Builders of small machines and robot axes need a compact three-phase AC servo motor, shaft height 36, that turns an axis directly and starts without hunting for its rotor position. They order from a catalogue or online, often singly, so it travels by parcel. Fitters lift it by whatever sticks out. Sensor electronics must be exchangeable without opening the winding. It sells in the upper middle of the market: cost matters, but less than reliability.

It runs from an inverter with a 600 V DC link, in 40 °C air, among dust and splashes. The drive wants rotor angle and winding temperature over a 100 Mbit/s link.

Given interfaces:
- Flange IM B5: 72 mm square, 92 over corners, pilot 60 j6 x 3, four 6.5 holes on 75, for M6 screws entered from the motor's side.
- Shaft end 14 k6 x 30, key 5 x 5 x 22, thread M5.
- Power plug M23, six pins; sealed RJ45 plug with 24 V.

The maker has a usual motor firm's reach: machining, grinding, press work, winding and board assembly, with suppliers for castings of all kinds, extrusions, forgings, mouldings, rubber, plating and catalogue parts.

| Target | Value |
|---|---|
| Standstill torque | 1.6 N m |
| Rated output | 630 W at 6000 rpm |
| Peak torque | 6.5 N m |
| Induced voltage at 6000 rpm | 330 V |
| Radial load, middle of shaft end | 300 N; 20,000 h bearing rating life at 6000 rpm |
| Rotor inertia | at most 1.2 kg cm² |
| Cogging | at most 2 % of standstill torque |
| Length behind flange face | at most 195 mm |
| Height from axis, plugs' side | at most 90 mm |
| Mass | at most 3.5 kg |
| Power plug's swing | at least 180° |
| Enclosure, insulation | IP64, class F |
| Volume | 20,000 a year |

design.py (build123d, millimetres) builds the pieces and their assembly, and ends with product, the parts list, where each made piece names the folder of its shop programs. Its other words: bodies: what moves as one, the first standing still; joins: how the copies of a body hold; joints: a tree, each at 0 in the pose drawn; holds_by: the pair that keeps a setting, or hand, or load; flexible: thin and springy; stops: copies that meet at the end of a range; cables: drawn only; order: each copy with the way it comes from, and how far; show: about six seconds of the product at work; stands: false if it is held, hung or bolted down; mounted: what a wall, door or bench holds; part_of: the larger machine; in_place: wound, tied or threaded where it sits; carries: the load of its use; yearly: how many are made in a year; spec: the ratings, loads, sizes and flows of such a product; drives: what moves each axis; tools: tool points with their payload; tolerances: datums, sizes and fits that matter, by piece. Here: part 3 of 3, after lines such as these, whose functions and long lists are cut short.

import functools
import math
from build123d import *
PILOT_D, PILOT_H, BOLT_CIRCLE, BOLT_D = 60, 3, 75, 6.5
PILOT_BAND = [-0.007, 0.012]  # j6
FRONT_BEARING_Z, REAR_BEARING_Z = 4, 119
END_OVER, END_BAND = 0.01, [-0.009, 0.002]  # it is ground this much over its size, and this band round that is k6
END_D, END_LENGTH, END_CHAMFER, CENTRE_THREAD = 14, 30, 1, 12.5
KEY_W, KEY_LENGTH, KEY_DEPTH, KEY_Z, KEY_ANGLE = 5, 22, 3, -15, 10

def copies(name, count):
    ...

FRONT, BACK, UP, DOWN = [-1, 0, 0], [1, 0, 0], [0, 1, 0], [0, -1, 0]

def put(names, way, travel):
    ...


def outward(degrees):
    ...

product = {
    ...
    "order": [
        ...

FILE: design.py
        put(copies("Lock washer", 4), BACK, 15), put(copies("Tie screw", 4), BACK, 130),
        put("Resolver shim-1", BACK, 25), put(["Resolver rotor-1", "Resolver stator-1"], BACK, 20), put("Clamp ring-1", BACK, 20), put(copies("Clamp screw", 3), BACK, 15),
        put("Temperature sensor-1", BACK, 55),
        put("Housing O-ring-1", BACK, 20), put("Resolver housing-1", BACK, 25), put(copies("Housing screw", 2), BACK, 40),
        {"group": "module", "steps": [
            {"put": ["Module base-1"]}, put("Gap pad-1", UP, 12),
            {"group": "board", "steps": [{"put": ["Module board-1"]}, put("Header-1", DOWN, 5), put("Header-2", UP, 5), put("Plug-1", DOWN, 8)]},
            put("@board", UP, 12), put(copies("Board screw", 2), UP, 12), put("Module gasket-1", UP, 15), put("Plug-2", UP, 8),
            {"group": "hood", "steps": [{"put": ["Module hood-1"]}, put("Signal jack-1", FRONT, 25)]},
            put("@hood", UP, 20), put(copies("Hood screw", 4), DOWN, 15)]},
        put("Module O-ring-1", UP, 5), put("@module", UP, 10), put(copies("Module screw", 4), UP, 45),
        put("Resolver plug-1", BACK, 20), put("Sensor plug-1", BACK, 25),
        put("Cover gasket-1", BACK, 10), put("Cover-1", BACK, 10), put(copies("Cover screw", 4), BACK, 15),
        put("Key-1", outward(KEY_ANGLE), 10), put("Rating label-1", [0, 0, 1], 5),
    ],
    "show": [
        {"move": {"swivel": 120}, "seconds": 1}, {"move": {"swivel": 0}, "seconds": 1},
        {"move": {"shaft": 90}, "seconds": 0.5}, {"move": {"shaft": -180}, "seconds": 1}, {"move": {"shaft": 1440}, "seconds": 3},
    ],
    "tolerances": {
        "Shaft": {"features": [{"at": [-(END_D + END_OVER) / 2, 0, KEY_Z], "size": END_BAND}]},
        "Front shield": {"features": [{"at": [PILOT_D / 2, 0, -PILOT_H / 2], "size": PILOT_BAND}]},
        "Shoulder ring": {"features": [{"at": [0, 0, FRONT_BEARING_Z / 2], "size": "JS7"}]},
    },
    "stands": False, "mounted": ["Front shield-1"], "part_of": "robot or machine axis",
    "carries": [{"on": ["Shaft-1"], "newtons": 300}],
    "spec": {"grams": 3000, "volts": 330, "watts": 630, "ip": 64, "mates": [["Front shield-1", "PCD 75"]], "loads": [{"joint": "shaft", "newton_metres": 6.5}]},
}
